We're bidding for an education authority's tender for school competition robots, and we need a swerve drive wheel module: the unit in a frame corner that drives one wheel and steers it. Plan on 1,500 a year, one hand only for now. It's a middle-priced product. The authority wants spares on the open market for years, so bought parts must be standard sizes. A team must be able to change a worn tread between matches with hex keys.

The module makes the frame corner itself. It joins two tubes at right angles, 25.4 mm wide and 50.8 mm high, drilled through their height on the centre line every 12.7 mm for #10-32 screws. The tubes can stop short wherever you like. Keep the steering axis within 75 mm of both outer faces, take no more than 115 mm inside the rail, and stay within 190 x 255 mm in plan, 185 mm high and 3.5 kg with the motors. Leave 30 mm of ground clearance under everything except the wheel. Schools already own the two 12 V motors: 60 mm across, 77 mm long, 0.5 kg, twelve #10-32 holes evenly spaced on a 50.8 mm circle, 8 mm keyed shaft, controller built in. They do 6,380 rpm free, 0.7 N m at 40 A, and 1.85 N m for moments at 100 A in the windings.

The robot weighs 68 kg with battery and bumpers, and it can land on one wheel: take 680 N. I want 5 m/s free speed, 170 N of push per wheel in a shove, and steering that turns endlessly at five turns a second and knows its heading at switch-on. Indoors, carpet, dust. We're a machining and gear-cutting shop. Our hobs are metric only, there's no money for moulds or casting tools, and assembly is by hand.

The designer's answer:

## What one corner carries

A quarter of the robot is 17 kg, or 170 N. I take the tread to slip at 10 N m on a 101.6 mm wheel: 10 / 0.0508 = 197 N. Turning the loaded wheel on the spot scrubs a 35 mm wide tread: 197 N x 35/4 mm = 1.7 N m. The hard case is the 680 N landing.

Speed and push bracket the drive ratio. 5 m/s allows at most 6.8:1. With four stages at 0.97 each, 170 N needs at least 170 x 0.0508 / (1.85 x 0.885) = 5.3:1.

## Where two 60 mm motors can go

The wheel's corners sweep a radius of 53.7 mm as it steers. A motor hanging beside it must therefore stand at least 83.7 mm from the steering axis.

| Layout | Result |
|---|---|
| Motors upright on the top plate | 148 + 77 = 225 mm high; limit 185 |
| Motors hanging side by side across the frame | over 120 mm inside the rail; limit 115 |
| Motor pinion straight onto a gear round the steering axis | gear of 147 mm; about 1 kg if solid and 7.5 mm thick |
| Drive motor carried on the fork | its supply needs sliding contacts, since steering is endless |
| **Motors hanging, staggered along one rail** | 100 mm wide over both cases |

The last one wins. The motors stand 60.5 mm apart, so 0.5 mm lies between their cases, and the steering motor clears the tube by 0.4 mm. The steering axis is 66.7 mm from both outer faces.

## Driving a wheel that turns endlessly

The drive passes through the steering axis. A 16-tooth pinion turns a 50-tooth idler, which turns the 50-tooth ring of a double gear running free on the central column. Its lower 27 teeth drive a 17-tooth gear on an upright shaft in the fork, 27.94 mm off centre. A 15:45 bevel pair turns the wheel.

The ratio is 50/16 x 17/27 x 45/15 = 5.90. That gives 1,080 rpm, or 5.7 m/s, and 1.85 x 5.90 x 0.885 = 9.7 N m, or 190 N.

The price is coupling: with the drive motor held, one steering turn rolls the wheel by 27/17 x 15/45 = 0.53 turn. The controller must take that out.

The spur gears are module 1.25, to suit our hobs, with a profile shift of 0.008 per tooth. The 16-tooth pinion gets 0.128, above the 0.064 it needs to avoid undercut. Its tooth load is 1.85 N m / 10.16 mm = 182 N, or about 65 MPa over the mating 7.5 mm face. The 27:17 mesh carries the most: 5.78 N m / 17.1 mm = 337 N, or about 100 MPa over 9 mm. The bevel teeth see about 10 N m / 30 mm = 330 N. All gears are case-hardened.

## Steering through a belt

The first stage is 16:50. A belt then crosses 99.7 mm from a 10-tooth to a 60-tooth pulley, making 18.75:1. A gear train over that distance would need further idlers. Free speed is 340 rpm. At 40 A the wheel gets 0.7 x 18.75 x 0.94 = 12.3 N m, seven times the scrub torque.

There is no tensioner. The path is 390.5 mm for a 390 mm belt, so the bored centres set the tension. With the wheel blocked, the belt pulls 0.7 x 3.125 / 0.00796 = 275 N on 3.7 teeth. I expect that to exceed its continuous rating. The 60 N set in each span also leaves the slack side loose above 2 x 60 = 120 N, where the belt can jump teeth. So a limit is compulsory, and 40 A is too high. At 120 N the wheel would still get 120 x 0.0477 = 5.7 N m, three times the scrub torque. But a full shove alone twists the fork with the double gear's 5.78 N m, so the spans must be set tighter than 60 N.

## One large bearing round the top of the wheel

An 88.9 x 101.6 x 6.35 mm four-point bearing takes lift, side load and tipping. The wheel's top reaches into a hollow 7.8 mm deep in the base pulley, with 2.2 mm to spare. A pulley wholly above the wheel would raise the stack by that 7.8 mm. A shoulder in the main plate takes the lift, and five screw heads keep the outer ring in. The fork legs hold the inner ring from below.

The axle is a 9.5 mm shoulder screw held in both legs. Under 680 N, supported at the legs' faces, its bending moment is 3.9 N m, or 47 MPa.

A spacer seated on the gear leg sets the bevel mesh. The wheel's 0.15 mm of end play lies at the plain leg, where it can only open the mesh.

The bevel pinion stands 2.5 mm out of a 29 mm wide window in the gear leg, where a finger could be drawn in. A 5.3 mm thick shield, screwed over the window, clears the pinion by 0.8 mm and leaves no gap there above 3.3 mm. With its screws it sweeps a radius of 51 mm, inside the wheel's 53.7 mm.

## Plates that keep the shafts in line

The main plate carries the lower bearings and the top plate, 38.1 mm above it, the upper ones. Two posts stand in recesses of the main plate with 0.03 mm of play and locate the top plate; a third stands flat. Each motor hangs on three screws through spacers. Its shaft's end bearing has an outer ring that slides in the top plate, so length errors don't load the balls.

Seven screws run up through the lower plate into the main plate, six through the tubes and the corner one through a spacer. Only those six hold the frame in a landing: 680 / 6 = 113 N each on average. Their centroid lies 13.5 mm from the steering axis, so the two nearest the corner take about 240 N each if the plates are rigid.

## Materials and making at 1,500 a year

With no moulds or casting tools, metal parts come from bar, tube and plate.

| Pieces | Material | Process | What it asks of the shape |
|---|---|---|---|
| Main and top plates, encoder guard | 7075-T6 | milled from both sides | the top plate's bearing seats all cut from below, in one set-up |
| Lower plate, motor plate, encoder adapter | 7075-T6 | cut from sheet | flat outlines; spigot holes reamed |
| Base pulley | 7075-T6 | turned, milled | upper flange separate, so a short cutter reaches the teeth |
| Fork legs | 7075-T6 | milled from bar | three set-ups each |
| Mesh shield | 7075-T6 | milled from plate | straight channel for the pinion, open at both ends |
| Column, idler and steering shafts | 7075-T6 | turned, milled | hexagons and the column's locator milled from round |
| Offset shaft | 42CrMo4 | turned, milled | clip groove |
| Spur gears | 16MnCr5 | turned, hobbed, hardened | double gear in two pressed pieces, so the hob runs out |
| Bevel pair | 16MnCr5 | turned, teeth milled, hardened | gaps open to an end mill |
| Wheel hub | 6061-T6 | turned, milled | lips hold the tread sideways |
| Posts, motor spacers | 7075-T6 | sawn, drilled, turned | spigots for pressing |
| Other spacers, flanges | 6061-T6, 7075-T6, acetal | turned or sawn | plain rings and sleeves |
| Tread, backing | nitrile, woven polyester | cut strips | screw heads sunk in the rubber |

## Bought parts and leads

Bearings, belt, screws, key, clip and shims are catalogue sizes. A magnetic encoder on the top plate reads a magnet in the column, which turns with the fork, so heading is known at switch-on. The encoder's holes follow its maker's own pattern. Tapped into the top plate, they would tie spares to that make, so it sits on a 3.2 mm adapter plate, held under the guard by the guard's three screws. No lead crosses a turning joint. Each motor has a power plug and a bus plug, and the encoder has one plug. Two ties hold the encoder's leads to a spoke.

## Building it and changing a tread

The main bearing goes into the main plate and the base pulley is pressed into it. Belt and steering shaft go down together. Gear leg, mesh shield, double gear and column follow, then wheel, plain leg and axle. The gears and top plate close the stack. The motors rise from below, one at a time. The encoder on its adapter plate, frame spacers and lower plate come last.

For a tread, turn the fork until the axle's head faces into the frame, clear of the motors, since the lower plate blocks its way outward. Take out the axle and the plain leg's two screws, lower the leg, then slide the wheel out of mesh and down. Four screws, reached through 10 mm holes in the rubber, release tread and backing together.

## Check against the brief

| Target | Result | Verdict |
|---|---|---|
| Axis within 75 mm of outer faces | 66.7 mm | met |
| 115 mm inside the rail | about 102 mm with the encoder's leads | met |
| 190 x 255 mm plan | 170 x 229 mm | met |
| 185 mm high | 167 mm over the guard's screws | met |
| 30 mm under all but the wheel | 35 mm at the power plugs; the bevel gear, bolted to the wheel, comes down to 17 mm | missed by the bevel gear, which could be only 2 x (50.8 - 30) = 41.6 mm across: may it count as wheel? The plugs need clips on the module, since now only the robot's harness holds them up; no plate reaches under the motors, so the clips' footing is still to be found |
| 3.5 kg | 2.97 kg specified; estimates reach 3.1 kg | to be weighed |
| 5 m/s free | 5.7 m/s | met |
| 170 N push | 190 N calculated | to be tested |
| Endless steering, five turns a second | no stop; 5.7 turns a second free | met |
| Heading at switch-on | encoder reads the steered column | met |
| 680 N landing | axle 47 MPa; bearings and plates not proven | to be tested |
| Tread change between matches | hex keys; time unknown | to be tested |
| Standard spares | catalogue sizes, but the encoder has its maker's own hole pattern | met except for the encoder; thanks to its adapter, another make needs only a new plate, if it reads the same magnet and fits under the guard |
| Indoors, carpet, dust | main and wheel bearings sealed; greased gears and belt open to dust and fibres | not shown; the cover must keep them out, and the bevel mesh be run on carpet |
| Middle price, 1,500 a year | many milled parts; machine and assembly hours not worked out | not costed |

Weak spots, all still open:
- The belt is overloaded when steering is blocked, and nothing takes up its wear. It needs a tensioner that sets it tighter, and a lower current limit, set from that tension and its maker's rating.
- The motor gaps of 0.4 and 0.5 mm leave little for error. The tolerances of tube, plates and cases must be added up, and the motors moved away from the tube and each other if a gap can close.
- The gears run open and need grease. The bevel gear, which turns with the wheel, comes within 17 mm of the floor. The shield closes the bevel mesh from outside, but a thin finger may still reach it round the leg's edge, through the 8 mm ring between bevel gear and rim; this is to be tried with a test finger. Pupils' fingers can also be drawn into the spur gears and belt, which need a removable cover. Its shape has to be worked out: it must reach 22 mm past the top plate over the steering gear, and let the encoder's leads through. It draws on the 0.4 kg in hand.
- The bevel mesh depends on the end play staying at the plain leg. How far legs, spacer and bearings can vary it has to be worked out, and a shim added there if that is too much.

The model that follows has neither the cover nor the plugs' clips yet. I won't release it until it has both, the weak spots are closed, the bevel mesh has passed the test finger, you have agreed to count the bevel gear as wheel, and the module has been costed and has passed the weighing and tests in the table.

design.py (build123d, millimetres) builds the pieces and their assembly, and ends with product, the parts list, where each made piece names the folder of its shop programs. Its other words: bodies: what moves as one, the first standing still; joins: how the copies of a body hold; joints: a tree, each at 0 in the pose drawn; flexible: thin and springy; couples: gears, screws, belts and cables; cables: drawn only; order: each copy with the way it comes from, and how far; show: about six seconds of the product at work; stands: false if it is held, hung or bolted down; mounted: what a wall, door or bench holds; part_of: the larger machine; in_place: wound, tied or threaded where it sits; carries: the load of its use; yearly: how many are made in a year; spec: the ratings, loads, sizes and flows of such a product; drives: what moves each axis; tools: tool points with their payload. Part 1 of 3:

FILE: design.py
"""Narrow corner swerve module: one motor drives the wheel, a second steers it. The origin is where the steering axis meets the floor."""

from collections import namedtuple
from math import acos, asin, atan, cos, degrees, hypot, pi, radians, sin, sqrt, tan

from build123d import *


INCH = 25.4


def polar(radius, angle, centre=(0, 0)):
    return (centre[0] + radius * cos(radians(angle)), centre[1] + radius * sin(radians(angle)))


# Unified threads: major diameter, pitch, tap drill, clearance drill
Thread = namedtuple("Thread", "name d pitch drill clear")
NO_2 = Thread("#2-28", 2.18, INCH / 28, 1.7, 2.4)
NO_3 = Thread("#3-48", 2.51, INCH / 48, 2.0, 2.7)
NO_8 = Thread("#8-32", 4.17, INCH / 32, 3.4, 4.4)
NO_10 = Thread("#10-32", 4.83, INCH / 32, 4.05, 5.1)
QUARTER = Thread("1/4-20", 6.35, INCH / 20, 5.1, 6.6)
AXLE_THREAD = Thread("5/16-18", 7.94, INCH / 18, 6.55, 8.2)

# Screws: head diameter, head height and key, to ASME B18.3
Screw = namedtuple("Screw", "kind thread length head_d head_h key")
POST_SCREW = Screw("socket cap screw", NO_10, 2 * INCH, 7.9, 4.8, 4)
MOTOR_SCREW = POST_SCREW._replace(length=1.5 * INCH)
RAIL_SCREW = POST_SCREW._replace(length=2.5 * INCH)
SHORT_SCREW = Screw("button head screw", NO_10, 0.25 * INCH, 9.2, 2.6, 3.2)
END_SCREW = SHORT_SCREW._replace(length=0.375 * INCH)
TREAD_SCREW = SHORT_SCREW._replace(length=0.3125 * INCH)
BEVEL_SCREW = SHORT_SCREW._replace(length=0.75 * INCH)
GUARD_SCREW = Screw("button head screw", NO_8, 0.875 * INCH, 7.9, 2.2, 2.4)
SHIELD_SCREW = GUARD_SCREW._replace(length=0.5 * INCH)
FORK_SCREW = Screw("button head screw", QUARTER, 0.625 * INCH, 11.1, 3.4, 4)
LEG_SCREW = Screw("socket cap screw", QUARTER, INCH, 9.5, 6.35, 4.8)
ENCODER_SCREW = Screw("button head screw", NO_3, 0.1875 * INCH, 4.7, 1.3, 1.6)
CAP_SCREW = Screw("thread-forming button head screw", NO_2, 0.25 * INCH, 4.1, 1.2, 1.3)

# Ball bearings: bore, outside diameter, width, flange
Bearing = namedtuple("Bearing", "name bore d width flange_d flange_t", defaults=(0, 0))
MAIN_BEARING = Bearing("four-point contact ball bearing 3.5 x 4 x 0.25 in, sealed", 88.9, 101.6, 6.35)
B6802 = Bearing("BEARING 6802", 15, 24, 5)
B688 = Bearing("BEARING 688", 8, 16, 5)
B698 = Bearing("BEARING 698", 8, 19, 6)
F689 = Bearing("flanged ball bearing F689ZZ 9 x 17 x 5", 9, 17, 5, 19, 1)
R188 = Bearing("ball bearing R188ZZ 1/4 x 1/2 x 3/16 in", 6.35, 12.7, 4.76)
R6 = Bearing("ball bearing R6-2RS 3/8 x 7/8 x 9/32 in", 9.525, 22.225, 7.14)
R8 = Bearing("ball bearing R8-2RS 1/2 x 1-1/8 x 5/16 in", 12.7, 28.575, 7.94)

LEAD = 0.4  # lead-in chamfer of bores, seats and shaft ends
SLIP = 0.05  # play of a locating tongue or spigot
FLOAT = 0.2  # a hexagon or journal ends this far short of what it carries
BEARING_PRESS = 0.012  # interference of an outer ring in its seat, N7
PRESS, LOCATING_PLAY = 0.02, 0.03  # interference of a pressed spigot or journal; play of a post in its recess
JOURNAL_PLAY = 0.015  # inner rings slide onto their shafts by hand, g6
END_PLAY, PLATE_PLAY = 0.15, 0.3  # along a shaft in the fork; along one between the main and top plates


def housing(bearing):
    return round(bearing.d - BEARING_PRESS, 3)


def journal(bearing):
    return round(bearing.bore - JOURNAL_PLAY, 3)


# Spur gears, 20 diametral pitch
DIAMETRAL, PRESSURE_ANGLE, BACKLASH = INCH / 20, 20, 0.06
MODULE, SHIFT = 1.25, 0.008  # a metric hob, drawn out by this shift a tooth to the same diameters and centres
PINION_TEETH, LARGE_TEETH, SMALL_TEETH = 16, 50, 17
CLUSTER_TEETH = 27  # lower ring of the double gear
PINION_W, LARGE_W, CLUSTER_W, SMALL_W = 10.5, 7.5, 10, 9  # face widths
RECESS_R, RECESS_DEPTH, RECESS_FILLET = 28.7, 2.75, 1
GEAR_HUB_R, RING_HUB_R = 8.5, 17
WEB_HOLE_D, WEB_HOLE_MOUTH, WEB_HOLE_R = 2.5, 3.1, 23.3
HEX_BORE, HEX_CORNER, HEX_SHAFT, HEX_BLANK = 9.6, 0.6, 9.5, 10.7  # 3/8 in hexagon: bore and its corners, flats, turned corners
KEY_W, KEY_L, KEY_SEAT, KEYWAY_R = 2, 10, 1.2, 5  # parallel key DIN 6885 for an 8 mm shaft
PINION_BORE = B698.bore + SLIP / 2

# Straight bevel pair
BEVEL_MODULE, BEVEL_PINION_TEETH, BEVEL_GEAR_TEETH = 1.5, 15, 45
BEVEL_SHIFT, BEVEL_BACKLASH, PINION_DEDENDUM, GEAR_DEDENDUM = 0.1, 0.15, 1.3, 1.2
TIP_RELIEF, RELIEF_DEPTH = 0.015, 0.45  # the tips are eased, so that they enter the mesh without digging in
PINION_NOSE, PINION_TOE, PINION_HEEL, PINION_NOSE_R = 24.8, 27.2, 35, 6.6  # its faces, from the apex
BEVEL_TOE_R, BEVEL_HEEL_R = 26.5, 34
BEVEL_WEB, BEVEL_BACK = 13.5, 16  # the gear's faces, from the apex
BEVEL_BOLT_R, BEVEL_BOLTS, BEVEL_BLEND = 19.8, 6, 1

# Steering belt, HTD 390-5M-9
BELT_PITCH, BELT_TEETH, BELT_W, BELT_BACK = 5, 78, 9, 1.7
PITCH_LINE, GROOVE_DEPTH, GROOVE_R, GROOVE_TIP_R = 0.57, 2.2, 1.6, 0.48  # HTD 5M groove: round floor, flared flanks and round tips
BASE_FLARE, SMALL_FLARE = 5, 10
BELT_TOOTH_H, BELT_TOOTH_R, BELT_ROOT_R = 2.06, 1.5, 0.43  # HTD 5M tooth
BASE_PULLEY_TEETH, SMALL_PULLEY_TEETH = 60, 10
BELT_CENTRES = 99.7  # a path of 390.5 stretches the belt by 0.13%: about 60 N in each span
BASE_PITCH_R, SMALL_PITCH_R = (n * BELT_PITCH / 2 / pi for n in (BASE_PULLEY_TEETH, SMALL_PULLEY_TEETH))
BASE_PULLEY, SMALL_PULLEY = (BASE_PULLEY_TEETH, BASE_PITCH_R, BASE_FLARE), (SMALL_PULLEY_TEETH, SMALL_PITCH_R, SMALL_FLARE)

# Shafts in plan
IDLER_ANGLE, DRIVE_ANGLE, BELT_ANGLE, STEER_ANGLE = 95, 33.7, 107.9, 61.8  # the steering motor hangs just clear of the frame tube
PINION_CENTRES = DIAMETRAL * (PINION_TEETH + LARGE_TEETH) / 2
OFFSET = DIAMETRAL * (CLUSTER_TEETH + SMALL_TEETH) / 2
AXIS = (0, 0)
IDLER = polar(DIAMETRAL * LARGE_TEETH, IDLER_ANGLE)
DRIVE_MOTOR = polar(PINION_CENTRES, DRIVE_ANGLE, IDLER)
STEER_SHAFT = polar(BELT_CENTRES, BELT_ANGLE)
STEER_MOTOR = polar(PINION_CENTRES, STEER_ANGLE, STEER_SHAFT)

# Frame: two 2 x 1 in tubes, drilled at 1/2 in pitch
RAIL_W, RAIL_H, HOLE_PITCH, ROW_HOLES = INCH, 2 * INCH, INCH / 2, 13
EDGE = 2.625 * INCH  # steering axis to the outer edges
INSIDE = EDGE - RAIL_W
FAR_SIDE = 4 * INCH - INSIDE
ROW = EDGE - RAIL_W / 2
LEG_END = (ROW_HOLES - 1) * HOLE_PITCH - ROW + 4.6
CORNER_R, LEG_END_R, LEG_ROOT_R = 6, 9.5, 12.7


def rail_holes(numbers):
    """The same holes in both rows, counted from the corner."""
    steps = [n * HOLE_PITCH - ROW for n in numbers]
    return sorted({place for s in steps for place in ((s, -ROW), (-ROW, s))})


RAIL_BOLTS = rail_holes((0, 8, 10, 12))
LOWER_HOLES = rail_holes((0, 8, 9, 10, 11, 12))
KEEPER_R = 54  # the threads leave 0.8 to the bearing's seat; they hold the outer ring when the wheel's grip tips the fork, with about 120 N
KEEPER_FACE_D, KEEPER_NIP = 10, 0.15  # spot faces, so that the heads clamp the narrowest ring
KEEPER_HOLES = [polar(KEEPER_R, a) for a in (-25, 45, 115)]
KEEPERS = KEEPER_HOLES + rail_holes((4,))  # five heads overlap the main bearing
POSTS = [(-35.8, 40.4), (53, 49.2), (54.6, -35.4)]
SHORT_POST, *LOCATING_POSTS = POSTS  # two stand in recesses and locate the top plate; the one over the main bearing stands flat
MAIN_TAPS = rail_holes(range(ROW_HOLES)) + KEEPER_HOLES + POSTS
MOUTH = 0.9  # a tapped hole's mouth is this much wider than its thread
RAIL_TAPS = [p for p in rail_holes(range(ROW_HOLES)) if p not in KEEPERS]  # the rail screws enter these from below, so they have a mouth there too

# Heights above the floor
WHEEL_R, WHEEL_W = 2 * INCH, 1.5 * INCH
MAIN_Z, MAIN_T, LOWER_T = 96, 8, 5
MAIN_TOP = MAIN_Z + MAIN_T
LOWER_Z = MAIN_Z - RAIL_H - LOWER_T
POST_L, TOP_T = 1.5 * INCH, 0.25 * INCH
TOP_Z = MAIN_TOP + POST_L
TOP_FACE = TOP_Z + TOP_T
MOTOR_Z, MOTOR_PLATE_T = 112, 6
BELT_FLOOR, BELT_PLAY, FLANGE_T = MOTOR_Z + 1, 0.5, 1.5  # the belt's flanges keep it above the drive motor's face
BELT_Z, TEETH_TOP = BELT_FLOOR + BELT_PLAY / 2, BELT_FLOOR + BELT_W + BELT_PLAY
GEAR_GAP, CLUSTER_Z = 0.8, 114
STEER_GEAR_Z = TEETH_TOP + FLANGE_T
DRIVE_GEAR_Z = STEER_GEAR_Z + LARGE_W + GEAR_GAP

# Main and lower plates
MAIN_BACK, MAIN_KNEE, MAIN_NOSE = 55, 91, -24  # the edge round the motors
MAIN_LIP_D, R188_RELIEF_D = 98.6, 10
MAIN_SEAT_D, MAIN_JOURNAL_D = MAIN_BEARING.d + JOURNAL_PLAY, MAIN_BEARING.bore + PRESS  # the standing ring is a push fit, the turning ring a light press
MAIN_NIP = 0.03  # the journal is cut this much shorter than the rings of the lot measure, so that the legs clamp the inner ring
POCKET_DEPTH, POCKET_WALL, POCKET_CORNER = 5, 3.5, 3.2  # lightening pockets in its underside
SWEEP_R = 56.5  # the lower plate's relief for the wheel
SPACER_D, LOWER_HOLE_D = 8, 5.5
SPIGOT_D, SPIGOT_L, POST_RECESS = 6.8, 2.2, 2  # posts and motor spacers are pressed into reamed holes
POST_D = 8.5  # their shoulders round the spigots bear the screws' preload

# Motors: 50.8 mm bolt circle, #10-32 holes, 19.05 mm pilot, 8 mm keyed shaft
MOTOR_R, MOTOR_RIDGE, MOTOR_BOLT_R = 30, 33.3, INCH
MOTOR_L, MOTOR_CAP_L, MOTOR_TAP_DEPTH = 68, 15, 0.25 * INCH
PILOT_D, PILOT_H, COLLAR_D, COLLAR_H, ROTOR_DEPTH = 19.05, 3.5, 11, 4.5, 24
MOTOR_SHAFT_L, SHAFT_TAP_DEPTH = 35.8, 11
TERMINAL_R, TERMINAL_H = 10, 8.6  # the cap over the power and CAN terminals
STEER_MOUNT, DRIVE_MOUNT = 35.5, 49.5  # direction of each motor's middle screw
STEER_RIDGE, DRIVE_RIDGE = STEER_MOUNT - 45, DRIVE_MOUNT + 45
MOUNTS = [(STEER_MOTOR, STEER_MOUNT), (DRIVE_MOTOR, DRIVE_MOUNT)]
MOTOR_BOLTS = [polar(MOTOR_BOLT_R, a + turn, c) for c, a in MOUNTS for turn in (-90, 0, 90)]
SPARE_BOLTS = [polar(MOTOR_BOLT_R, a + turn, c) for c, a in MOUNTS for turn in (-30, 30)]  # for motors with six holes
MOTOR_HOLES = [polar(MOTOR_BOLT_R, 15 + 30 * k) for k in range(12)]
ARC_W, ARC_BOSS_R, WEB = 8, 5, [(17, 101.8), (2, 93.5), (-3, 106), (4, 112)]
MOTOR_SPACER_L = TOP_Z - MOTOR_Z - MOTOR_PLATE_T
PINION_SPACER_D, GEAR_SPACER_D, SPACER_PLAY = 11.2, 11.5, 0.1
SHIM_T, SHIM_D = 1, 12
LONG_SPACER_L = DRIVE_GEAR_Z - STEER_GEAR_Z
PINION_Z = TOP_Z - SHIM_T - PINION_W - LONG_SPACER_L
SHORT_SPACER_L = PINION_Z - MOTOR_Z - COLLAR_H
PINION_SEAT_D = B698.d + JOURNAL_PLAY  # the end screw clamps the inner ring to the rotor, and the outer ring floats in the top plate

# Top plate
RIM_W, SPOKE_W, WINDOW_R, TOP_CORNER_R = 4.8, 3.8, 2.6, 5.5
MOTOR_HUB_R, SHAFT_HUB_R, CENTRE_HUB_R = 12.7, 10.3, 15
POST_BOSS_R, BOLT_BOSS_R, TAP_BOSS_R = 6.3, 5.4, 4.7
COUNTERBORE_D, COUNTERBORE_DEPTH, SPARE_SINK_D = 8.3, 4, 8.2
COVER_TAPS = [(-36, 131.3), (54.6, 82.5), (55.3, -25.2), (-25.2, -25.2)]
HEX_ENCODER_TAPS = [polar(INCH, a) for a in (52, 232)]  # 2 in centres, for a hex-bore encoder
NOSE_D, NOSE_HOLE_D, COLUMN_SEAT_DEPTH, SEAT_RELIEF = 8, 8.8, 3.2, 0.4
SHAFT_SEAT_DEPTH, LIP_6802 = 4.5, 21

# Encoder and guard
ENCODER_ANGLE, ENCODER_R, ENCODER_END, ENCODER_W, ENCODER_CORNER = 45, 10.3, 17.5, 17.4, 2
ENCODER_H, BASE_H, CASE_WALL, PAD_H = 9, 4.5, 1.1, 2.15
ADAPTER_T = INCH / 8  # the encoder's own plate, so that another make needs no new top plate
ENCODER_Z = TOP_FACE + ADAPTER_T
BOARD_Z, BOARD_T, CAP_SEAT = 3.6, 1.6, 7.6
CAP_SCREW_X, ENCODER_BOLT_Y, CAP_BOSS_R = 6.1, 6.6, 2.2
ENCODER_TAPS = [polar(ENCODER_BOLT_Y, ENCODER_ANGLE + a) for a in (-90, 90)]
WIRE_D, WIRE_PITCH, SOLDER_X = 1.5, 1.6, 11.5
POWER_WIRE_D = 5.2  # 10 AWG
MAGNET_D, MAGNET_L, MAGNET_GAP = 6.35, 12.7, 1
GUARD_NEAR, GUARD_R, GUARD_RIM, GUARD_BAR, GUARD_BOSS_R = -11, 22.4, 3.8, 3.2, 4.4
GUARD_LEG_H, GUARD_T, GUARD_LEG_D, GUARD_WINDOW_R = 9.6, 4, 8, 1.6
GUARD_BOLTS = [(GUARD_NEAR, GUARD_NEAR + INCH), (GUARD_NEAR, GUARD_NEAR), (GUARD_NEAR + INCH, GUARD_NEAR)]
TIE_W, TIE_T, TIE_HEAD, TIE_PLACES = 4.8, 1.1, (6.5, 7.5, 4), (35.3, 58)
TIE_CORNER, TIE_SLOTS = 1, [(-1.9, 0.6), (-0.4, 0.6), (1.7, 1.3)]  # place and width of the gaps round the pawl, and of the strap's slot
BUNDLE_W, BUNDLE_H, BUNDLE_BELOW = 3.4, 1.8, 3.2  # the leads' room beside the spoke, over its face and under that

# Base pulley
PULLEY_H, GROOVE_Z = TEETH_TOP - MAIN_Z, BELT_FLOOR - MAIN_Z
FLANGE_D, FLANGE_BORE = 98, 85.6
FLANGE_SPIGOT, FLANGE_PRESS = 3.5, 0.08
NECK_D, NECK_H = 92.4, 15.5
DISH_R, DISH_Z, DISH_FILLET, WELL_R, WELL_Z, WELL_CORNER = 43.8, 15, 5, 37, 11, 3.2
BOSS_D, BOSS_H = 17.6, CLUSTER_Z - MAIN_Z
GEAR_LEG_X, PLAIN_LEG_X, FORK_BOLT_Y = 29.8, -31, 20.3
GEAR_LEG_BOLTS, PLAIN_LEG_BOLTS = ([(x, y) for y in (-FORK_BOLT_Y, FORK_BOLT_Y)] for x in (GEAR_LEG_X, PLAIN_LEG_X))
FORK_BOSS_R, FORK_SEAT_D, LOBE_R = 7.5, 12, 5
FORK_SEAT_Z, COLUMN_SCREW_Z, OFFSET_BEARING_Z, OFFSET_BOSS_R = 9, 11.2, 8.8, 14
WHEEL_ROOM, WHEEL_ROOM_X, WHEEL_ROOM_DEPTH, WHEEL_ROOM_CORNER = (45, 56), -1.5, 7.8, 5.2
TONGUE_W, TONGUE_H, LOCATOR_L, LOCATOR_W, LOCATOR_H = 10, 2.5, 13, 9, 3

# Fork legs, heights from the axle
LEG_TOP, LEG_HALF, LEG_TIP_R, LEG_CORNER = MAIN_Z - WHEEL_R, 26.5, 10, 4.2
LEDGE_R, LEDGE_H = 46.6, 6  # the ledge under the main bearing's inner ring
GEAR_LEG_IN, GEAR_LEG_OUT, GEAR_LEG_LEDGE, GEAR_LEG_KNEE, GAP_HALF = 23, 38.3, 42, 28, 14.5
PAD_X, PAD_W, PAD_DEPTH, LIP_688 = 18.3, 16, 7.5, 13.5
SHIELD_T, SHIELD_ROOM = 5.3, (3.3, 18)  # the shield over the gear leg's window, and the depth and width of its channel for the bevel pinion
SHIELD_HALF, SHIELD_NECK, SHIELD_FOOT, SHIELD_GAP = 24.5, 13.5, 21.5, 0.6
SHIELD_SCREW_Y, SHIELD_SCREW_Z = 19.8, 26  # below the drilled ends of the holes for the leg's own screws
SHIELD_OUT = GEAR_LEG_OUT + SHIELD_T
PLAIN_LEG_IN, PLAIN_LEG_OUT, EAR_H, STEM_HALF = -21.5, -38, 14.6, 11.2
STEM_SLOT_W, STEM_SLOT_L, STEM_SLOT_Z, THRUST_D = 12, 26, 24, 13.2
AXLE_D, AXLE_L, AXLE_THREAD_L, AXLE_HEAD = 9.5, 2.5 * INCH, 12.7, (14.3, 6.35, 4.8)  # 3/8 in shoulder screw
AXLE_BORE, AXLE_SEAT_X = 9.55, PLAIN_LEG_OUT + AXLE_L  # its shoulder is tightened against the gear leg
GAP_FLOOR = PINION_NOSE - SHIM_T - END_PLAY  # the shim is picked to keep this play

# Wheel, along the axle from its middle
TREAD_T, BACKING_T, SEAM_ANGLE, SEAM_GAP = 5, 1.5, 30, 1  # nitrile on a polyester back, which takes the pull and doesn't stretch
TREAD_R = WHEEL_R - TREAD_T
RIM_R, RIM_T, HUB_R, HUB_NECK_R, HUB_BORE = TREAD_R - BACKING_T, 2.4, 16.5, 14, 19
LIP_T, LIP_H, TREAD_PLAY = 1.5, 3, 0.1  # a lip on each side of the rim holds the tread sideways
LIP_R, CHANNEL_W = RIM_R + LIP_H, WHEEL_W - 2 * LIP_T
TREAD_W = CHANNEL_W - TREAD_PLAY
HEAD_HOLE_D, BACKING_SQUEEZE = 10, 0.3  # the screws' heads lie in holes of the rubber, 2.7 under its face, and clamp the backing
RIM_PAD, HOLLOW_CORNER = 36.5, 8.2  # flats inside the rim: one gives the tread's screws their thread, the other balances it
GEAR_SEAT_X, SPOKE_BACK_X, WHEEL_SPOKE_W, SPOKE_BOSS_R, SPOKE_CORNER = OFFSET - BEVEL_BACK, -6, 3.5, 4.6, 4.2
R8_X, R6_X = OFFSET - BEVEL_WEB - R8.width, -WHEEL_W / 2 - 0.5
THRUST_X = R6_X - END_PLAY  # the wheel's end play lies at the plain leg, where it can only open the bevel mesh
TREAD_BOLTS = [(SEAM_ANGLE + a, x) for a in (-14, 14) for x in (-7.5, 7.5)]
BEVEL_BOLT_PLACES = [polar(BEVEL_BOLT_R, 360 / BEVEL_BOLTS * k) for k in range(BEVEL_BOLTS)]

# Stepped shafts, from the bottom up: each diameter and the height at which it ends
COLUMN_SEAT_Z = TOP_Z + COLUMN_SEAT_DEPTH - B6802.width
COLLAR_6802, SHAFT_FOOT_Z = 17.4, MAIN_TOP - R188.width + FLOAT
SHAFT_BEARING_Z = TOP_Z - F689.flange_t
SHAFT_HEAD_Z = SHAFT_BEARING_Z + F689.width - FLOAT
BELT_FLANGE_D, BELT_FLANGE_BORE, BELT_FLANGE_PRESS, BELT_FLANGE_HUB, BELT_FLANGE_L, R188_SHOULDER = 19, 9.5, 0.04, 12.5, 4.5, 8.3
UPPER_SEAT_Z = 132  # the double gear's upper bearing is sunk, to leave room for the column's collar
SMALL_GEAR_Z, CLIP_D, CLIP_OUTSIDE, CLIP_T = CLUSTER_Z + 0.5, 7, 14, 0.9
CLIP_Z = SMALL_GEAR_Z + SMALL_W + 0.1
LOWER_BEARING_Z = WHEEL_R + GAP_FLOOR - B688.width
COLUMN_TAP_DEPTH, COLUMN_DRILL_DEPTH, MAGNET_BORE = 14, 18, 6.4


def steps_from(foot, *steps):
    return [(d, z - foot) for d, z in steps]


COLUMN_FOOT = CLUSTER_Z - LOCATOR_H
COLUMN_STEPS = steps_from(COLUMN_FOOT, (LOCATOR_L - SLIP, CLUSTER_Z), (journal(B6802), UPPER_SEAT_Z + B6802.width + END_PLAY), (COLLAR_6802, COLUMN_SEAT_Z - PLATE_PLAY),
                          (journal(B6802), COLUMN_SEAT_Z + B6802.width), (NOSE_D, ENCODER_Z - MAGNET_GAP))
IDLER_STEPS = steps_from(SHAFT_FOOT_Z, (journal(R188), MAIN_TOP), (R188_SHOULDER, STEER_GEAR_Z), (12, DRIVE_GEAR_Z),
                         (HEX_BLANK, DRIVE_GEAR_Z + LARGE_W - FLOAT), (journal(F689), SHAFT_HEAD_Z))
STEER_STEPS = steps_from(SHAFT_FOOT_Z, (journal(R188), MAIN_TOP), (R188_SHOULDER, BELT_FLOOR - BELT_FLANGE_L), (BELT_FLANGE_BORE + BELT_FLANGE_PRESS, BELT_FLOOR),
                         (2 * (SMALL_PITCH_R - PITCH_LINE), TEETH_TOP), (BELT_FLANGE_D, STEER_GEAR_Z), (HEX_BLANK, STEER_GEAR_Z + LARGE_W - FLOAT), (journal(F689), SHAFT_HEAD_Z))
STEER_TEETH = (BELT_FLOOR - SHAFT_FOOT_Z, TEETH_TOP - SHAFT_FOOT_Z)
OFFSET_STEPS = steps_from(LOWER_BEARING_Z, (journal(B688), WHEEL_R + PINION_NOSE + FLOAT), (HEX_BLANK, WHEEL_R + PINION_HEEL), (13, MAIN_Z + OFFSET_BEARING_Z - 1.2),
                          (COLLAR_6802, MAIN_Z + OFFSET_BEARING_Z), (journal(B6802), SMALL_GEAR_Z), (HEX_BLANK, CLIP_Z - FLOAT), (9, CLIP_Z + 2.4))
CLUSTER_H, CLUSTER_NECK_D, RING_BORE, RING_PRESS = DRIVE_GEAR_Z + LARGE_W - CLUSTER_Z, 30.6, 28.5, 0.04
WHEEL_SPACER_STEPS = steps_from(R6_X + R6.width, (journal(R8), R8_X + R8.width), (17, R8_X + R8.width + 1.5), (14, GEAR_LEG_IN))  # it seats on the gear leg, and sets the depth of the bevel mesh
BELT_FLANGE_STEPS = [(BELT_FLANGE_HUB, BELT_FLANGE_L - FLANGE_T), (BELT_FLANGE_D, BELT_FLANGE_L)]
PULLEY_FLANGE_STEPS = [(2 * DISH_R + FLANGE_PRESS, FLANGE_SPIGOT), (FLANGE_D, FLANGE_SPIGOT + FLANGE_T)]
GEAR_SPACER_L, STEER_SPACER_L = (SHAFT_BEARING_Z - z - LARGE_W - PLATE_PLAY for z in (DRIVE_GEAR_Z, STEER_GEAR_Z))

# Plugs
Plug = namedtuple("Plug", "name ways pitch length thick wire")
POWER_PLUG = Plug("keyed 2-pole power plug, 45 A", 2, 7.9, 24.6, 7.9, POWER_WIRE_D)
ENCODER_PLUG = Plug("keyed 6-way plug, 2.54 mm, 3 A", 6, 2.54, 16, 5, WIRE_D)
BUS_PLUG = ENCODER_PLUG._replace(name="keyed 4-way plug, 2.54 mm, 3 A", ways=4)
CRIMP_DEPTH, ENCODER_PLUG_AT = 5, (57, 52, 76)
TERMINAL_Z = MOTOR_Z - MOTOR_L - TERMINAL_H / 2

# Each motor's power leads run under the other motor, past its terminal cap, to a plug that faces away from the wheel
PASSING_R, BUS_TAIL_HEADINGS, BUS_TAIL_L = 20.5, (60, -20), 15
MOTOR_SPAN = Vector(*STEER_MOTOR) - Vector(*DRIVE_MOTOR)
BETWEEN_MOTORS = 180 + degrees(atan(MOTOR_SPAN.Y / MOTOR_SPAN.X))
TAIL_HEADING = BETWEEN_MOTORS + degrees(asin(PASSING_R / MOTOR_SPAN.length))


def passing(motor, heading, ahead=0):
    return polar(ahead, heading, polar(PASSING_R, heading + 90, motor)), heading


# The motor, and the places and headings of its leads up to the plug
POWER_TAILS = [(STEER_MOTOR, [passing(DRIVE_MOTOR, TAIL_HEADING - 180, -8)]), (DRIVE_MOTOR, [passing(STEER_MOTOR, TAIL_HEADING), passing(STEER_MOTOR, 90)])]
BUS_TAILS = [(motor, [(polar(BUS_TAIL_L, heading, motor), heading)]) for (motor, _), heading in zip(MOUNTS, BUS_TAIL_HEADINGS)]

ON_FLOOR = (Align.CENTER, Align.CENTER, Align.MIN)
HANGING = (Align.CENTER, Align.CENTER, Align.MAX)


# Sketches

def half_section(points):
    """What is revolved about Z, from (radius, height) corners."""
    with BuildSketch(Plane.XZ) as section:
        Polygon(*points, align=None)
    return section.sketch


def stepped(steps, lead=LEAD):
    """The (radius, height) corners of a stepped shaft from foot to head, each outside corner chamfered."""
    radii, ends, points = [0, *(d / 2 for d, _ in steps), 0], [0, *(z for _, z in steps)], []
    for below, above, z in zip(radii, radii[1:], ends):
        c = min(lead, abs(above - below) / 2)
        points += [(below, z), (above - c, z), (above, z + c)] if above > below else [(below, z - c), (below - c, z), (above, z)]
    return points[1:-1]


def shaft_section(steps, bore=0, lead=LEAD):
    length, r = steps[-1][1], bore / 2
    inside = [(r + lead, length), (r, length - lead), (r, lead), (r + lead, 0)] if bore else [(0, length), (0, 0)]
    return half_section(stepped(steps, lead) + inside)


def rounded(corners):
    """A polygon from (x, y, radius) corners."""
    with BuildSketch() as shape:
        Polygon(*[c[:2] for c in corners], align=None)
        for x, y, radius in corners:
            if radius:
                fillet(shape.vertices().sort_by_distance((x, y, 0))[0], radius)
    return shape.sketch


def bar(a, b, width):
    """A round-ended strip between two centres."""
    with BuildSketch() as strip:
        SlotCenterPoint(((a[0] + b[0]) / 2, (a[1] + b[1]) / 2), b, width)
    return strip.sketch


def windows(frame, discs, bars, corner):
    """The openings that discs (centre, radius) and bars (from, to, width) leave in a frame, with round corners. The frame comes already smaller by the corner radius."""
    with BuildSketch() as room:
        add(frame)
        for centre, radius in discs:
            with Locations(centre):
                Circle(radius + corner, mode=Mode.SUBTRACT)
        for a, b, width in bars:
            add(bar(a, b, width + 2 * corner), mode=Mode.SUBTRACT)
    return Sketch([Face(face.outer_wire().offset_2d(corner)) for face in room.faces() if face.area > 0.5])


def involute(teeth, radius, shift=0.0, thinning=0.0):
    """Half the angle that a tooth of module 1 covers at this radius, in degrees."""
    alpha = radians(PRESSURE_ANGLE)
    roll = acos(min(teeth / 2 * cos(alpha) / radius, 1))
    return degrees((pi / 2 + 2 * shift * tan(alpha) - thinning) / teeth + tan(alpha) - alpha - tan(roll) + roll)


def tip_d(teeth):
    return MODULE * (teeth + 2 + 2 * SHIFT * teeth)


def spur_teeth(teeth):
    """An involute gear with a tooth on +X."""
    shift, pitch = SHIFT * teeth, 360 / teeth
    root, tip = teeth / 2 + shift - 1.25, teeth / 2 + shift + 1
    start = max(teeth / 2 * cos(radians(PRESSURE_ANGLE)), root + 0.3)
    flank = [(MODULE * r, involute(teeth, r, shift, BACKLASH / MODULE)) for r in (start, (start + tip) / 2 - 0.1, tip)]
    rising, falling = ([polar(r, side * a) for r, a in flank[::-side]] for side in (-1, 1))
    with BuildLine() as tooth:
        ThreePointArc(*rising)
        Line(rising[-1], falling[0])
        ThreePointArc(*falling)
        ThreePointArc(falling[-1], polar(MODULE * root, pitch / 2), polar(flank[0][0], pitch - flank[0][1]))
    return Face(Wire([edge for k in range(teeth) for edge in tooth.wire().rotate(Axis.Z, k * pitch).edges()]))


def hexagon(flats):
    with BuildSketch() as section:
        RegularPolygon(flats / 2, 6, major_radius=False)
    return section.sketch


def hex_bore():
    with BuildSketch() as section:
        add(hexagon(HEX_BORE))
        fillet(section.vertices(), HEX_CORNER)
    return section.sketch


def hex_flats(z):
    """What is milled from a round blank to leave the hexagon."""
    with BuildSketch(Plane.XY.offset(z)) as waste:
        Circle(HEX_BLANK / 2 + 1)
        add(hexagon(HEX_SHAFT), mode=Mode.SUBTRACT)
    return waste.sketch


def groove_centres(pitch_r, flare):
    """A pulley's groove on +X: the centre of its round floor, and that of the round tip on its +Y side, with the direction in which this lies."""
    rim = pitch_r - PITCH_LINE
    floor = (rim - GROOVE_DEPTH + GROOVE_R, 0)
    beside, flank = Vector(polar(GROOVE_R + GROOVE_TIP_R, 90 + flare, floor)), Vector(polar(1, flare))
    along = beside.dot(flank)
    tip = beside + flank * (sqrt(along ** 2 + (rim - GROOVE_TIP_R) ** 2 - beside.length ** 2) - along)
    return floor, (tip.X, tip.Y), degrees(atan(tip.Y / tip.X))


def pulley_grooves(teeth, pitch_r, flare, z):
    floor, tip, tip_angle = groove_centres(pitch_r, flare)
    rounding = [polar(GROOVE_TIP_R, a, tip) for a in (flare - 90, -45, tip_angle)]
    with BuildSketch() as groove:
        with BuildLine():
            side = CenterArc(floor, GROOVE_R, 90 + flare, 90 - flare)
            Line(side @ 0, rounding[0])
            ThreePointArc(*rounding)
            Polyline(rounding[-1], polar(pitch_r, tip_angle), (pitch_r, 0))
            mirror(about=Plane.XZ)
        make_face()
    with BuildSketch(Plane.XY.offset(z)) as grooves:
        with PolarLocations(0, teeth):
            add(groove.sketch)
    return grooves.sketch


def mouth(d, z, way=1):
    """The lead-in chamfer of a bore of diameter d in a face at z that looks up (1) or down (-1)."""
    return half_section([(0, z), (d / 2 + LEAD, z), (d / 2, z - way * LEAD), (0, z - way * LEAD)])


def seat(d, depth, z, way=1):
    """A flat-bottomed bore with its lead-in, in a face at z that looks up (1) or down (-1)."""
    with BuildPart() as room:
        revolve(half_section([(0, z), (d / 2 + LEAD, z), (d / 2, z - way * LEAD), (d / 2, z - way * depth), (0, z - way * depth)]), Axis.Z)
    return room.part


def at_height(z, places):
    return [(x, y, z) for x, y in places]


# Plates

def main_outline():
    notch = DRIVE_MOTOR[1] - MAIN_BACK
    return rounded([(-EDGE, -EDGE, CORNER_R), (LEG_END, -EDGE, LEG_END_R), (LEG_END, -INSIDE, LEG_END_R), (FAR_SIDE, -INSIDE, LEG_ROOT_R),
                    (FAR_SIDE, MAIN_BACK, TOP_CORNER_R), (DRIVE_MOTOR[0] - notch, MAIN_BACK, notch), (DRIVE_MOTOR[0] - notch, MAIN_KNEE, CORNER_R),
                    (MAIN_NOSE, LEG_END, CORNER_R), (-EDGE, LEG_END, LEG_END_R)])


def main_pockets():
    """Pockets inside the rails, between the bearing seats and the screws."""
    inset = POCKET_WALL + POCKET_CORNER
    with BuildSketch() as room:
        add(Face(main_outline().face().outer_wire().offset_2d(-inset)))
        with Locations((POCKET_CORNER - INSIDE, POCKET_CORNER - INSIDE)):
            Rectangle(2 * LEG_END, 2 * LEG_END, align=Align.MIN, mode=Mode.INTERSECT)
    seats = [(AXIS, MAIN_BEARING.d / 2 + POCKET_WALL)] + [(p, R188.d / 2 + POCKET_WALL) for p in (IDLER, STEER_SHAFT)]
    return windows(room.sketch, seats + [(p, POST_BOSS_R) for p in KEEPER_HOLES + POSTS], [], POCKET_CORNER)


def make_main_plate():
    with BuildPart() as plate:
        extrude(main_outline(), MAIN_T)
        extrude(main_pockets(), POCKET_DEPTH, dir=(0, 0, 1), mode=Mode.SUBTRACT)
        Hole(MAIN_LIP_D / 2)
        add(seat(MAIN_SEAT_D, MAIN_BEARING.width, 0, -1), mode=Mode.SUBTRACT)
        with Locations(IDLER, STEER_SHAFT):
            Hole(R188_RELIEF_D / 2)
            add(seat(housing(R188), R188.width, MAIN_T), mode=Mode.SUBTRACT)
        with Locations(*at_height(MAIN_T, MAIN_TAPS)):
            CounterSinkHole(NO_10.d / 2, (NO_10.d + MOUTH) / 2, counter_sink_angle=90)
        with Locations(*RAIL_TAPS), Locations(Rot(X=180)):
            CounterSinkHole(NO_10.d / 2, (NO_10.d + MOUTH) / 2, counter_sink_angle=90)
        with Locations(*LOCATING_POSTS):
            add(seat(POST_D, POST_RECESS, MAIN_T), mode=Mode.SUBTRACT)
        with Locations(*KEEPERS):
            Cylinder(KEEPER_FACE_D / 2, KEEPER_NIP, align=ON_FLOOR, mode=Mode.SUBTRACT)
    return plate.part


def lower_outline():
    with BuildSketch() as outline:
        add(rounded([(-EDGE, -EDGE, CORNER_R), (LEG_END, -EDGE, LEG_END_R), (LEG_END, -INSIDE, LEG_END_R), (-INSIDE, -INSIDE, 0),
                     (-INSIDE, LEG_END, LEG_END_R), (-EDGE, LEG_END, LEG_END_R)]))
        Circle(SWEEP_R, mode=Mode.SUBTRACT)
        fillet([v for v in outline.vertices() if abs(hypot(v.X, v.Y) - SWEEP_R) < 0.01], CORNER_R)
    return outline.sketch


def make_lower_plate():
    with BuildPart() as plate:
        extrude(lower_outline(), LOWER_T)
        with Locations(*LOWER_HOLES):
            Hole(LOWER_HOLE_D / 2)
    return plate.part


def top_outline(inset=0):
    """A round end about each motor, joined by their tangent, and a round corner about the steering axis."""
    steer_r, drive_r = STEER_MOTOR[0] + INSIDE - inset, FAR_SIDE - DRIVE_MOTOR[0] - inset
    span = Vector(*DRIVE_MOTOR) - Vector(*STEER_MOTOR)
    slant = degrees(atan(span.Y / span.X) + acos((steer_r - drive_r) / span.length))
    near, far = INSIDE - inset, FAR_SIDE - inset
    with BuildSketch() as outline:
        with BuildLine():
            CenterArc(AXIS, near, 180, 90)
            Polyline((0, -near), (far, -near), (far, DRIVE_MOTOR[1]))
            CenterArc(DRIVE_MOTOR, drive_r, 0, slant)
            Line(polar(drive_r, slant, DRIVE_MOTOR), polar(steer_r, slant, STEER_MOTOR))
            CenterArc(STEER_MOTOR, steer_r, slant, 180 - slant)
            Line((-near, STEER_MOTOR[1]), (-near, 0))
        make_face()
        if inset < TOP_CORNER_R:
            fillet(outline.vertices().sort_by_distance((far, -near, 0))[0], TOP_CORNER_R - inset)
    return outline.sketch


def top_windows():
    hubs = [(AXIS, CENTRE_HUB_R), (IDLER, SHAFT_HUB_R), (STEER_MOTOR, MOTOR_HUB_R), (DRIVE_MOTOR, MOTOR_HUB_R)]
    bosses = [(p, POST_BOSS_R) for p in POSTS] + [(p, BOLT_BOSS_R) for p in MOTOR_BOLTS + SPARE_BOLTS] + [(p, TAP_BOSS_R) for p in COVER_TAPS + HEX_ENCODER_TAPS]
    spokes = [(IDLER, p) for p in (AXIS, *POSTS[:2], DRIVE_MOTOR, STEER_SHAFT)] + [(AXIS, p) for p in (*POSTS, polar(INSIDE, 225))] + [(STEER_SHAFT, STEER_MOTOR)]
    spokes += [(STEER_MOTOR, p) for p in MOTOR_BOLTS[:3]] + [(DRIVE_MOTOR, p) for p in MOTOR_BOLTS[3:]]
    pad = (STEER_SHAFT, (-EDGE, STEER_SHAFT[1]), 2 * SHAFT_HUB_R)
    return windows(top_outline(RIM_W + WINDOW_R), hubs + bosses + [(p, GUARD_LEG_D / 2) for p in GUARD_BOLTS], [(a, b, SPOKE_W) for a, b in spokes] + [pad], WINDOW_R)


def make_top_plate():
    with BuildPart() as plate:
        extrude(top_outline(), TOP_T)
        extrude(top_windows(), TOP_T, dir=(0, 0, 1), mode=Mode.SUBTRACT)
        with Locations(STEER_MOTOR, DRIVE_MOTOR):
            add(seat(PINION_SEAT_D, TOP_T, TOP_T), mode=Mode.SUBTRACT)
        with Locations(IDLER, STEER_SHAFT):  # blind seats
            add(seat(housing(F689), SHAFT_SEAT_DEPTH, 0, -1), mode=Mode.SUBTRACT)
        add(seat(housing(B6802), COLUMN_SEAT_DEPTH, 0, -1), mode=Mode.SUBTRACT)
        Cylinder(LIP_6802 / 2, COLUMN_SEAT_DEPTH + SEAT_RELIEF, align=ON_FLOOR, mode=Mode.SUBTRACT)
        Hole(NOSE_HOLE_D / 2)
        with Locations(*at_height(TOP_T, POSTS + MOTOR_BOLTS)):
            CounterBoreHole(SPIGOT_D / 2, COUNTERBORE_D / 2, COUNTERBORE_DEPTH)
        with Locations(*at_height(TOP_T, SPARE_BOLTS)):
            CounterSinkHole(NO_10.clear / 2, SPARE_SINK_D / 2, counter_sink_angle=90)
        with Locations(*at_height(TOP_T, COVER_TAPS + HEX_ENCODER_TAPS)):
            CounterSinkHole(NO_10.d / 2, (NO_10.d + MOUTH) / 2, counter_sink_angle=90)
        with Locations(*GUARD_BOLTS):
            Hole(NO_8.d / 2)
    return plate.part


def motor_plate_outline():
    with BuildSketch() as outline:
        for centre, angle in MOUNTS:
            with BuildLine(mode=Mode.PRIVATE) as middle:
                CenterArc(centre, MOTOR_BOLT_R, angle - 90, 180)
            SlotArc(middle.wire(), ARC_W)
        add(rounded([(x, y, 2) for x, y in WEB]))
        with Locations(*MOTOR_BOLTS):
            Circle(ARC_BOSS_R)
    return outline.sketch


def make_motor_plate():
    with BuildPart() as plate:
        extrude(motor_plate_outline(), MOTOR_PLATE_T, dir=(0, 0, 1))
        with Locations(*MOTOR_BOLTS):
            Hole(SPIGOT_D / 2)
    return plate.part


def guard_outline(inset=0):
    with BuildSketch() as outline:
        Circle(GUARD_R - inset)
        with Locations((GUARD_NEAR - GUARD_BOSS_R + inset,) * 2):
            Rectangle(2 * GUARD_R, 2 * GUARD_R, align=Align.MIN, mode=Mode.INTERSECT)
        if not inset:
            fillet([v for v in outline.vertices() if min(v.X, v.Y) < GUARD_NEAR], GUARD_BOSS_R)
    return outline.sketch


def guard_windows():
    return windows(guard_outline(GUARD_RIM + GUARD_WINDOW_R), [(p, GUARD_BOSS_R) for p in GUARD_BOLTS], [(GUARD_BOLTS[0], GUARD_BOLTS[2], GUARD_BAR)], GUARD_WINDOW_R)


def make_encoder_guard():
    with BuildPart() as guard:
        extrude(Plane.XY.offset(GUARD_LEG_H) * guard_outline(), GUARD_T)
        extrude(guard_windows(), GUARD_LEG_H + GUARD_T, dir=(0, 0, 1), mode=Mode.SUBTRACT)
        with Locations(*GUARD_BOLTS):
            Cylinder(GUARD_LEG_D / 2, GUARD_LEG_H, align=ON_FLOOR)
            Hole(NO_8.clear / 2)
    return guard.part


def make_encoder_adapter():
    with BuildPart() as plate:
        extrude(guard_outline(), ADAPTER_T)
        Hole(NOSE_HOLE_D / 2)
        with Locations(*GUARD_BOLTS):
            Hole(NO_8.clear / 2)
        with Locations(*ENCODER_TAPS):
            Hole(NO_3.d / 2)
    return plate.part


# Spacers: outside diameter, bore, length

FRAME_SPACER = (SPACER_D, NO_10.clear, RAIL_H)  # the six outer ones stand in for the tubes until the module is mounted
LONG_PINION_SPACER = (PINION_SPACER_D, B698.bore + SPACER_PLAY, LONG_SPACER_L)
SHORT_PINION_SPACER = (PINION_SPACER_D, B698.bore + SPACER_PLAY, SHORT_SPACER_L)
IDLER_SPACER = (GEAR_SPACER_D, F689.bore + SPACER_PLAY, GEAR_SPACER_L)
STEERING_SPACER = (GEAR_SPACER_D, F689.bore + SPACER_PLAY, STEER_SPACER_L)
SPACER_LEAD, FINE_LEAD, THIN_LEAD = 0.3, 0.15, 0.1

# Posts and motor spacers, from the bottom up: each diameter and the height at which it ends, from the plate that they stand on
SPIGOT = SPIGOT_D + PRESS
SHORT_POST_STEPS = [(POST_D, POST_L), (SPIGOT, POST_L + SPIGOT_L)]
POST_STEPS = steps_from(-POST_RECESS, (POST_D - LOCATING_PLAY, LEAD), *SHORT_POST_STEPS)
MOTOR_SPACER_STEPS = steps_from(-SPIGOT_L, (SPIGOT, 0), (POST_D, MOTOR_SPACER_L), (SPIGOT, MOTOR_SPACER_L + SPIGOT_L))


def sleeve(steps, bore, lead=FINE_LEAD):
    with BuildPart() as tube:
        revolve(shaft_section(steps, bore, lead), Axis.Z)
    return tube.part


def spacer(d, bore, length, lead=SPACER_LEAD):
    return sleeve([(d, length)], bore, lead)


def make_post():
    return sleeve(POST_STEPS, NO_10.clear)


def make_short_post():
    return sleeve(SHORT_POST_STEPS, NO_10.clear)


def make_motor_spacer():
    return sleeve(MOTOR_SPACER_STEPS, NO_10.clear)


def make_frame_spacer():
    return spacer(*FRAME_SPACER)


def make_long_pinion_spacer():
    return spacer(*LONG_PINION_SPACER)


def make_short_pinion_spacer():
    return spacer(*SHORT_PINION_SPACER)


def make_idler_spacer():
    return spacer(*IDLER_SPACER, THIN_LEAD)


def make_steering_spacer():
    return spacer(*STEERING_SPACER)


def make_belt_flange():
    return sleeve(BELT_FLANGE_STEPS, BELT_FLANGE_BORE, SPACER_LEAD)


def make_wheel_spacer():
    return sleeve(WHEEL_SPACER_STEPS, AXLE_BORE, SPACER_LEAD)


# Spur gears

def recesses(hub_r):
    """The ring-shaped hollows in both faces of a 50-tooth gear."""
    with BuildSketch(Plane.XZ) as section:
        with Locations([((hub_r + RECESS_R) / 2, z) for z in (0, LARGE_W)]):
            RectangleRounded(RECESS_R - hub_r, 2 * RECESS_DEPTH, RECESS_FILLET)
    return section.sketch


def make_pinion():
    with BuildPart() as gear:
        extrude(spur_teeth(PINION_TEETH), PINION_W)
        Hole(PINION_BORE / 2)
        revolve(mouth(PINION_BORE, 0, -1), Axis.Z, mode=Mode.SUBTRACT)
        revolve(mouth(PINION_BORE, PINION_W), Axis.Z, mode=Mode.SUBTRACT)
        Box(KEYWAY_R, KEY_W + SLIP, PINION_W, align=(Align.MIN, Align.CENTER, Align.MIN), mode=Mode.SUBTRACT)
    return gear.part


def make_large_gear():
    with BuildPart() as gear:
        extrude(spur_teeth(LARGE_TEETH), LARGE_W)
        revolve(recesses(GEAR_HUB_R), Axis.Z, mode=Mode.SUBTRACT)
        extrude(hex_bore(), LARGE_W, mode=Mode.SUBTRACT)
        revolve(mouth(HEX_BORE, 0, -1), Axis.Z, mode=Mode.SUBTRACT)
        revolve(mouth(HEX_BORE, LARGE_W), Axis.Z, mode=Mode.SUBTRACT)
        with Locations((WEB_HOLE_R, 0, LARGE_W - RECESS_DEPTH)):
            CounterSinkHole(WEB_HOLE_D / 2, WEB_HOLE_MOUTH / 2, counter_sink_angle=90)
    return gear.part


def make_small_gear():
    with BuildPart() as gear:
        extrude(spur_teeth(SMALL_TEETH), SMALL_W)
        extrude(hex_bore(), SMALL_W, mode=Mode.SUBTRACT)
        revolve(mouth(HEX_BORE, 0, -1), Axis.Z, mode=Mode.SUBTRACT)
        revolve(mouth(HEX_BORE, SMALL_W), Axis.Z, mode=Mode.SUBTRACT)
    return gear.part


# The double gear is a ring pressed onto a hub, so that the hob can run out
CLUSTER_STEPS = [(CLUSTER_NECK_D, CLUSTER_H - LARGE_W), (RING_BORE + RING_PRESS, CLUSTER_H)]
SEAT_CLOSING = 0.024  # pressing the ring on closes the upper seat by this much, so it is ground larger than it is drawn


def make_double_gear_hub():
    with BuildPart() as hub:
        revolve(shaft_section(CLUSTER_STEPS), Axis.Z)
        extrude(spur_teeth(CLUSTER_TEETH), CLUSTER_W)
        Hole(LIP_6802 / 2)
        add(seat(housing(B6802), B6802.width, 0, -1), mode=Mode.SUBTRACT)
        add(seat(housing(B6802), CLUSTER_Z + CLUSTER_H - UPPER_SEAT_Z, CLUSTER_H), mode=Mode.SUBTRACT)
    return hub.part


def make_double_gear_ring():
    with BuildPart() as ring:
        extrude(spur_teeth(LARGE_TEETH), LARGE_W)
        revolve(recesses(RING_HUB_R), Axis.Z, mode=Mode.SUBTRACT)
        add(seat(RING_BORE, LARGE_W, 0, -1), mode=Mode.SUBTRACT)
        revolve(mouth(RING_BORE, LARGE_W), Axis.Z, mode=Mode.SUBTRACT)
        with Locations((WEB_HOLE_R, 0, LARGE_W - RECESS_DEPTH)):
            CounterSinkHole(WEB_HOLE_D / 2, WEB_HOLE_MOUTH / 2, counter_sink_angle=90)
    return ring.part


# Bevel gears: the apex is the origin, and the gear lies below it, on -Z

CONE = BEVEL_MODULE * hypot(BEVEL_PINION_TEETH, BEVEL_GEAR_TEETH) / 2
Bevel = namedtuple("Bevel", "teeth angle shift dedendum")
BEVEL_PINION = Bevel(BEVEL_PINION_TEETH, atan(BEVEL_PINION_TEETH / BEVEL_GEAR_TEETH), BEVEL_SHIFT, PINION_DEDENDUM)
BEVEL_GEAR = Bevel(BEVEL_GEAR_TEETH, atan(BEVEL_GEAR_TEETH / BEVEL_PINION_TEETH), -BEVEL_SHIFT, GEAR_DEDENDUM)


def on_back_cone(gear, across, rise):
    """A point of the heel in the gear's coordinates: across the gap on +X, and above the pitch cone."""
    return Vector(CONE * sin(gear.angle) + rise * cos(gear.angle), across, rise * sin(gear.angle) - CONE * cos(gear.angle))


def tip_slope(gear):
    """Radius of the tip cone for each millimetre from the apex."""
    tip = on_back_cone(gear, 0, BEVEL_MODULE * (1 + gear.shift))
    return -tip.X / tip.Z

def bevel_flank(gear):
    """One flank of the gap on +X, at the heel, from the bottom up: points of a spherical involute."""
    alpha = radians(PRESSURE_ANGLE)
    base = asin(sin(gear.angle) * cos(alpha))

    def roll(rise):
        return acos(min(cos(gear.angle + atan(rise / CONE)) / cos(base), 1))

    def unwound(rolled):
        return rolled / sin(base) - atan(tan(rolled) / sin(base))

    half_gap = (pi / 2 - 2 * gear.shift * tan(alpha) + BEVEL_BACKLASH / BEVEL_MODULE) / gear.teeth - unwound(roll(0))
    low, high = (roll(BEVEL_MODULE * (gear.shift + rise)) for rise in (-1, 1.15))
    points = []
    for rolled in (low + (high - low) * (k / 8) ** 0.7 for k in range(9)):
        slant = acos(cos(rolled) * cos(base))
        reach = CONE / cos(slant - gear.angle)
        eased = max(reach * sin(slant - gear.angle) - BEVEL_MODULE * (gear.shift + 1) + RELIEF_DEPTH, 0) / RELIEF_DEPTH
        radius = reach * sin(slant)
        points.append(Vector(*polar(radius, degrees(half_gap + unwound(rolled) + TIP_RELIEF * eased ** 2 / radius)), -reach * cos(slant)))
    return [p * (CONE ** 2 / p.dot(on_back_cone(gear, 0, 0))) for p in points]


def bevel_root(gear):
    return on_back_cone(gear, 0, BEVEL_MODULE * (gear.shift - gear.dedendum))


def bevel_cutter(gear):
    """A tooth gap: its outline at the heel, drawn toward the apex."""
    sections = []
    for size in (0.75, 1.15):
        left, right = ([Vector(p.X, side * p.Y, p.Z) * size for p in bevel_flank(gear)] for side in (-1, 1))
        with BuildLine() as outline:
            Spline(*left)
            Polyline(left[-1], on_back_cone(gear, 0, 2.5 * BEVEL_MODULE) * size, right[-1])
            Spline(*right)
            ThreePointArc(right[0], bevel_root(gear) * size, left[0])
        sections.append(Face(outline.wire()))
    with BuildPart() as gap:
        loft(sections, ruled=True)
    return gap.part


def bevel_pinion_blank():
    tip = on_back_cone(BEVEL_PINION, 0, BEVEL_MODULE * (1 + BEVEL_SHIFT))
    return [(PINION_NOSE_R, -PINION_NOSE), (PINION_NOSE_R, BEVEL_BLEND - PINION_TOE), (PINION_NOSE_R + BEVEL_BLEND, -PINION_TOE),
            (PINION_TOE * tip_slope(BEVEL_PINION), -PINION_TOE), (tip.X, tip.Z), (tip.X - (PINION_HEEL + tip.Z) / tan(BEVEL_PINION.angle), -PINION_HEEL)]


def make_bevel_pinion():
    with BuildPart() as gear:
        revolve(half_section([(0, -PINION_NOSE), *bevel_pinion_blank(), (0, -PINION_HEEL)]), Axis.Z)
        with PolarLocations(0, BEVEL_PINION_TEETH):
            add(bevel_cutter(BEVEL_PINION), mode=Mode.SUBTRACT)
        extrude(hex_bore(), -PINION_HEEL, mode=Mode.SUBTRACT)
        revolve(mouth(HEX_BORE, -PINION_NOSE), Axis.Z, mode=Mode.SUBTRACT)
        revolve(mouth(HEX_BORE, -PINION_HEEL, -1), Axis.Z, mode=Mode.SUBTRACT)
    return gear.part


BEVEL_BORE = R8.d + SLIP / 2  # pilots on the wheel bearing
BEVEL_RECESS = [(BEVEL_TOE_R - BEVEL_BLEND, -BEVEL_WEB), (BEVEL_TOE_R, BEVEL_BLEND - BEVEL_WEB)]


def make_bevel_gear():
    slope = tip_slope(BEVEL_GEAR)
    with BuildPart() as gear:
        revolve(half_section([(BEVEL_BORE / 2, -BEVEL_WEB), *BEVEL_RECESS, (BEVEL_TOE_R, -BEVEL_TOE_R / slope), (BEVEL_HEEL_R, -BEVEL_HEEL_R / slope),
                              (BEVEL_HEEL_R, -BEVEL_BACK), (BEVEL_BORE / 2, -BEVEL_BACK)]), Axis.Z)
        revolve(mouth(BEVEL_BORE, -BEVEL_BACK, -1), Axis.Z, mode=Mode.SUBTRACT)
        with PolarLocations(0, BEVEL_GEAR_TEETH):
            add(bevel_cutter(BEVEL_GEAR), mode=Mode.SUBTRACT)
        with Locations(*BEVEL_BOLT_PLACES):
            Hole(NO_10.clear / 2, BEVEL_BACK)
    return gear.part


# Shafts

def step_span(steps, k):
    """Where step k of a shaft begins and ends."""
    return (steps[k - 1][1] if k else 0), steps[k][1]


def hex_spans(steps):
    return [step_span(steps, k) for k, (d, _) in enumerate(steps) if d == HEX_BLANK]


def hex_shaft(steps):
    with BuildPart() as shaft:
        revolve(shaft_section(steps), Axis.Z)
        for low, high in hex_spans(steps):
            extrude(hex_flats(low), high - low, mode=Mode.SUBTRACT)
    return shaft.part


def make_idler_shaft():
    return hex_shaft(IDLER_STEPS)


def make_steering_shaft():
    low, high = STEER_TEETH
    with BuildPart() as shaft:
        add(hex_shaft(STEER_STEPS))
        extrude(pulley_grooves(*SMALL_PULLEY, low), high - low, mode=Mode.SUBTRACT)
    return shaft.part


CLIP_GROOVE = (CLIP_Z - LOWER_BEARING_Z, CLIP_Z - LOWER_BEARING_Z + CLIP_T + 0.05)  # for an E-clip DIN 6799


def make_offset_shaft():
    low, high = CLIP_GROOVE
    with BuildPart() as shaft:
        add(hex_shaft(OFFSET_STEPS))
        revolve(half_section([(CLIP_D / 2, low), (CLIP_D, low), (CLIP_D, high), (CLIP_D / 2, high)]), Axis.Z, mode=Mode.SUBTRACT)
    return shaft.part


def drilled(thread, tapped, depth):
    """The half section of a blind tapped hole that rises from z = 0, with the drill's point."""
    r, core = thread.d / 2, thread.drill / 2
    return half_section([(0, 0), (r, 0), (r, tapped), (core, tapped), (core, depth), (0, depth + core / tan(radians(70)))])


def make_column():
    with BuildPart() as column:
        revolve(shaft_section(COLUMN_STEPS), Axis.Z)
        with BuildSketch():
            Circle(LOCATOR_L)
            SlotOverall(LOCATOR_L - SLIP, LOCATOR_W - SLIP, mode=Mode.SUBTRACT)
        extrude(amount=LOCATOR_H, mode=Mode.SUBTRACT)
        revolve(drilled(QUARTER, COLUMN_TAP_DEPTH, COLUMN_DRILL_DEPTH), Axis.Z, mode=Mode.SUBTRACT)
        with Locations((0, 0, COLUMN_STEPS[-1][1])):
            Cylinder(MAGNET_BORE / 2, MAGNET_L, align=HANGING, mode=Mode.SUBTRACT)
    return column.part


# Base pulley and fork

PULLEY_STEPS = [(MAIN_JOURNAL_D, MAIN_BEARING.width - MAIN_NIP), (NECK_D, NECK_H), (2 * (BASE_PITCH_R - PITCH_LINE), PULLEY_H)]


def pulley_well():
    """The lightening pocket in the dish: it leaves bosses for the offset shaft, the gear leg's screws and the column."""
    with BuildSketch() as room:
        Circle(WELL_R - WELL_CORNER)
        with Locations(*PLAIN_LEG_BOLTS):
            Circle(LOBE_R - WELL_CORNER + 2)
    with BuildSketch() as well:
        add(windows(room.sketch, [((OFFSET, 0), OFFSET_BOSS_R)] + [(p, FORK_BOSS_R) for p in GEAR_LEG_BOLTS], [], WELL_CORNER))
        Circle(BOSS_D / 2, mode=Mode.SUBTRACT)
    return well.sketch


def wheel_room():
    with BuildSketch() as room:
        with Locations((WHEEL_ROOM_X, 0)):
            RectangleRounded(*WHEEL_ROOM, WHEEL_ROOM_CORNER)
    return room.sketch
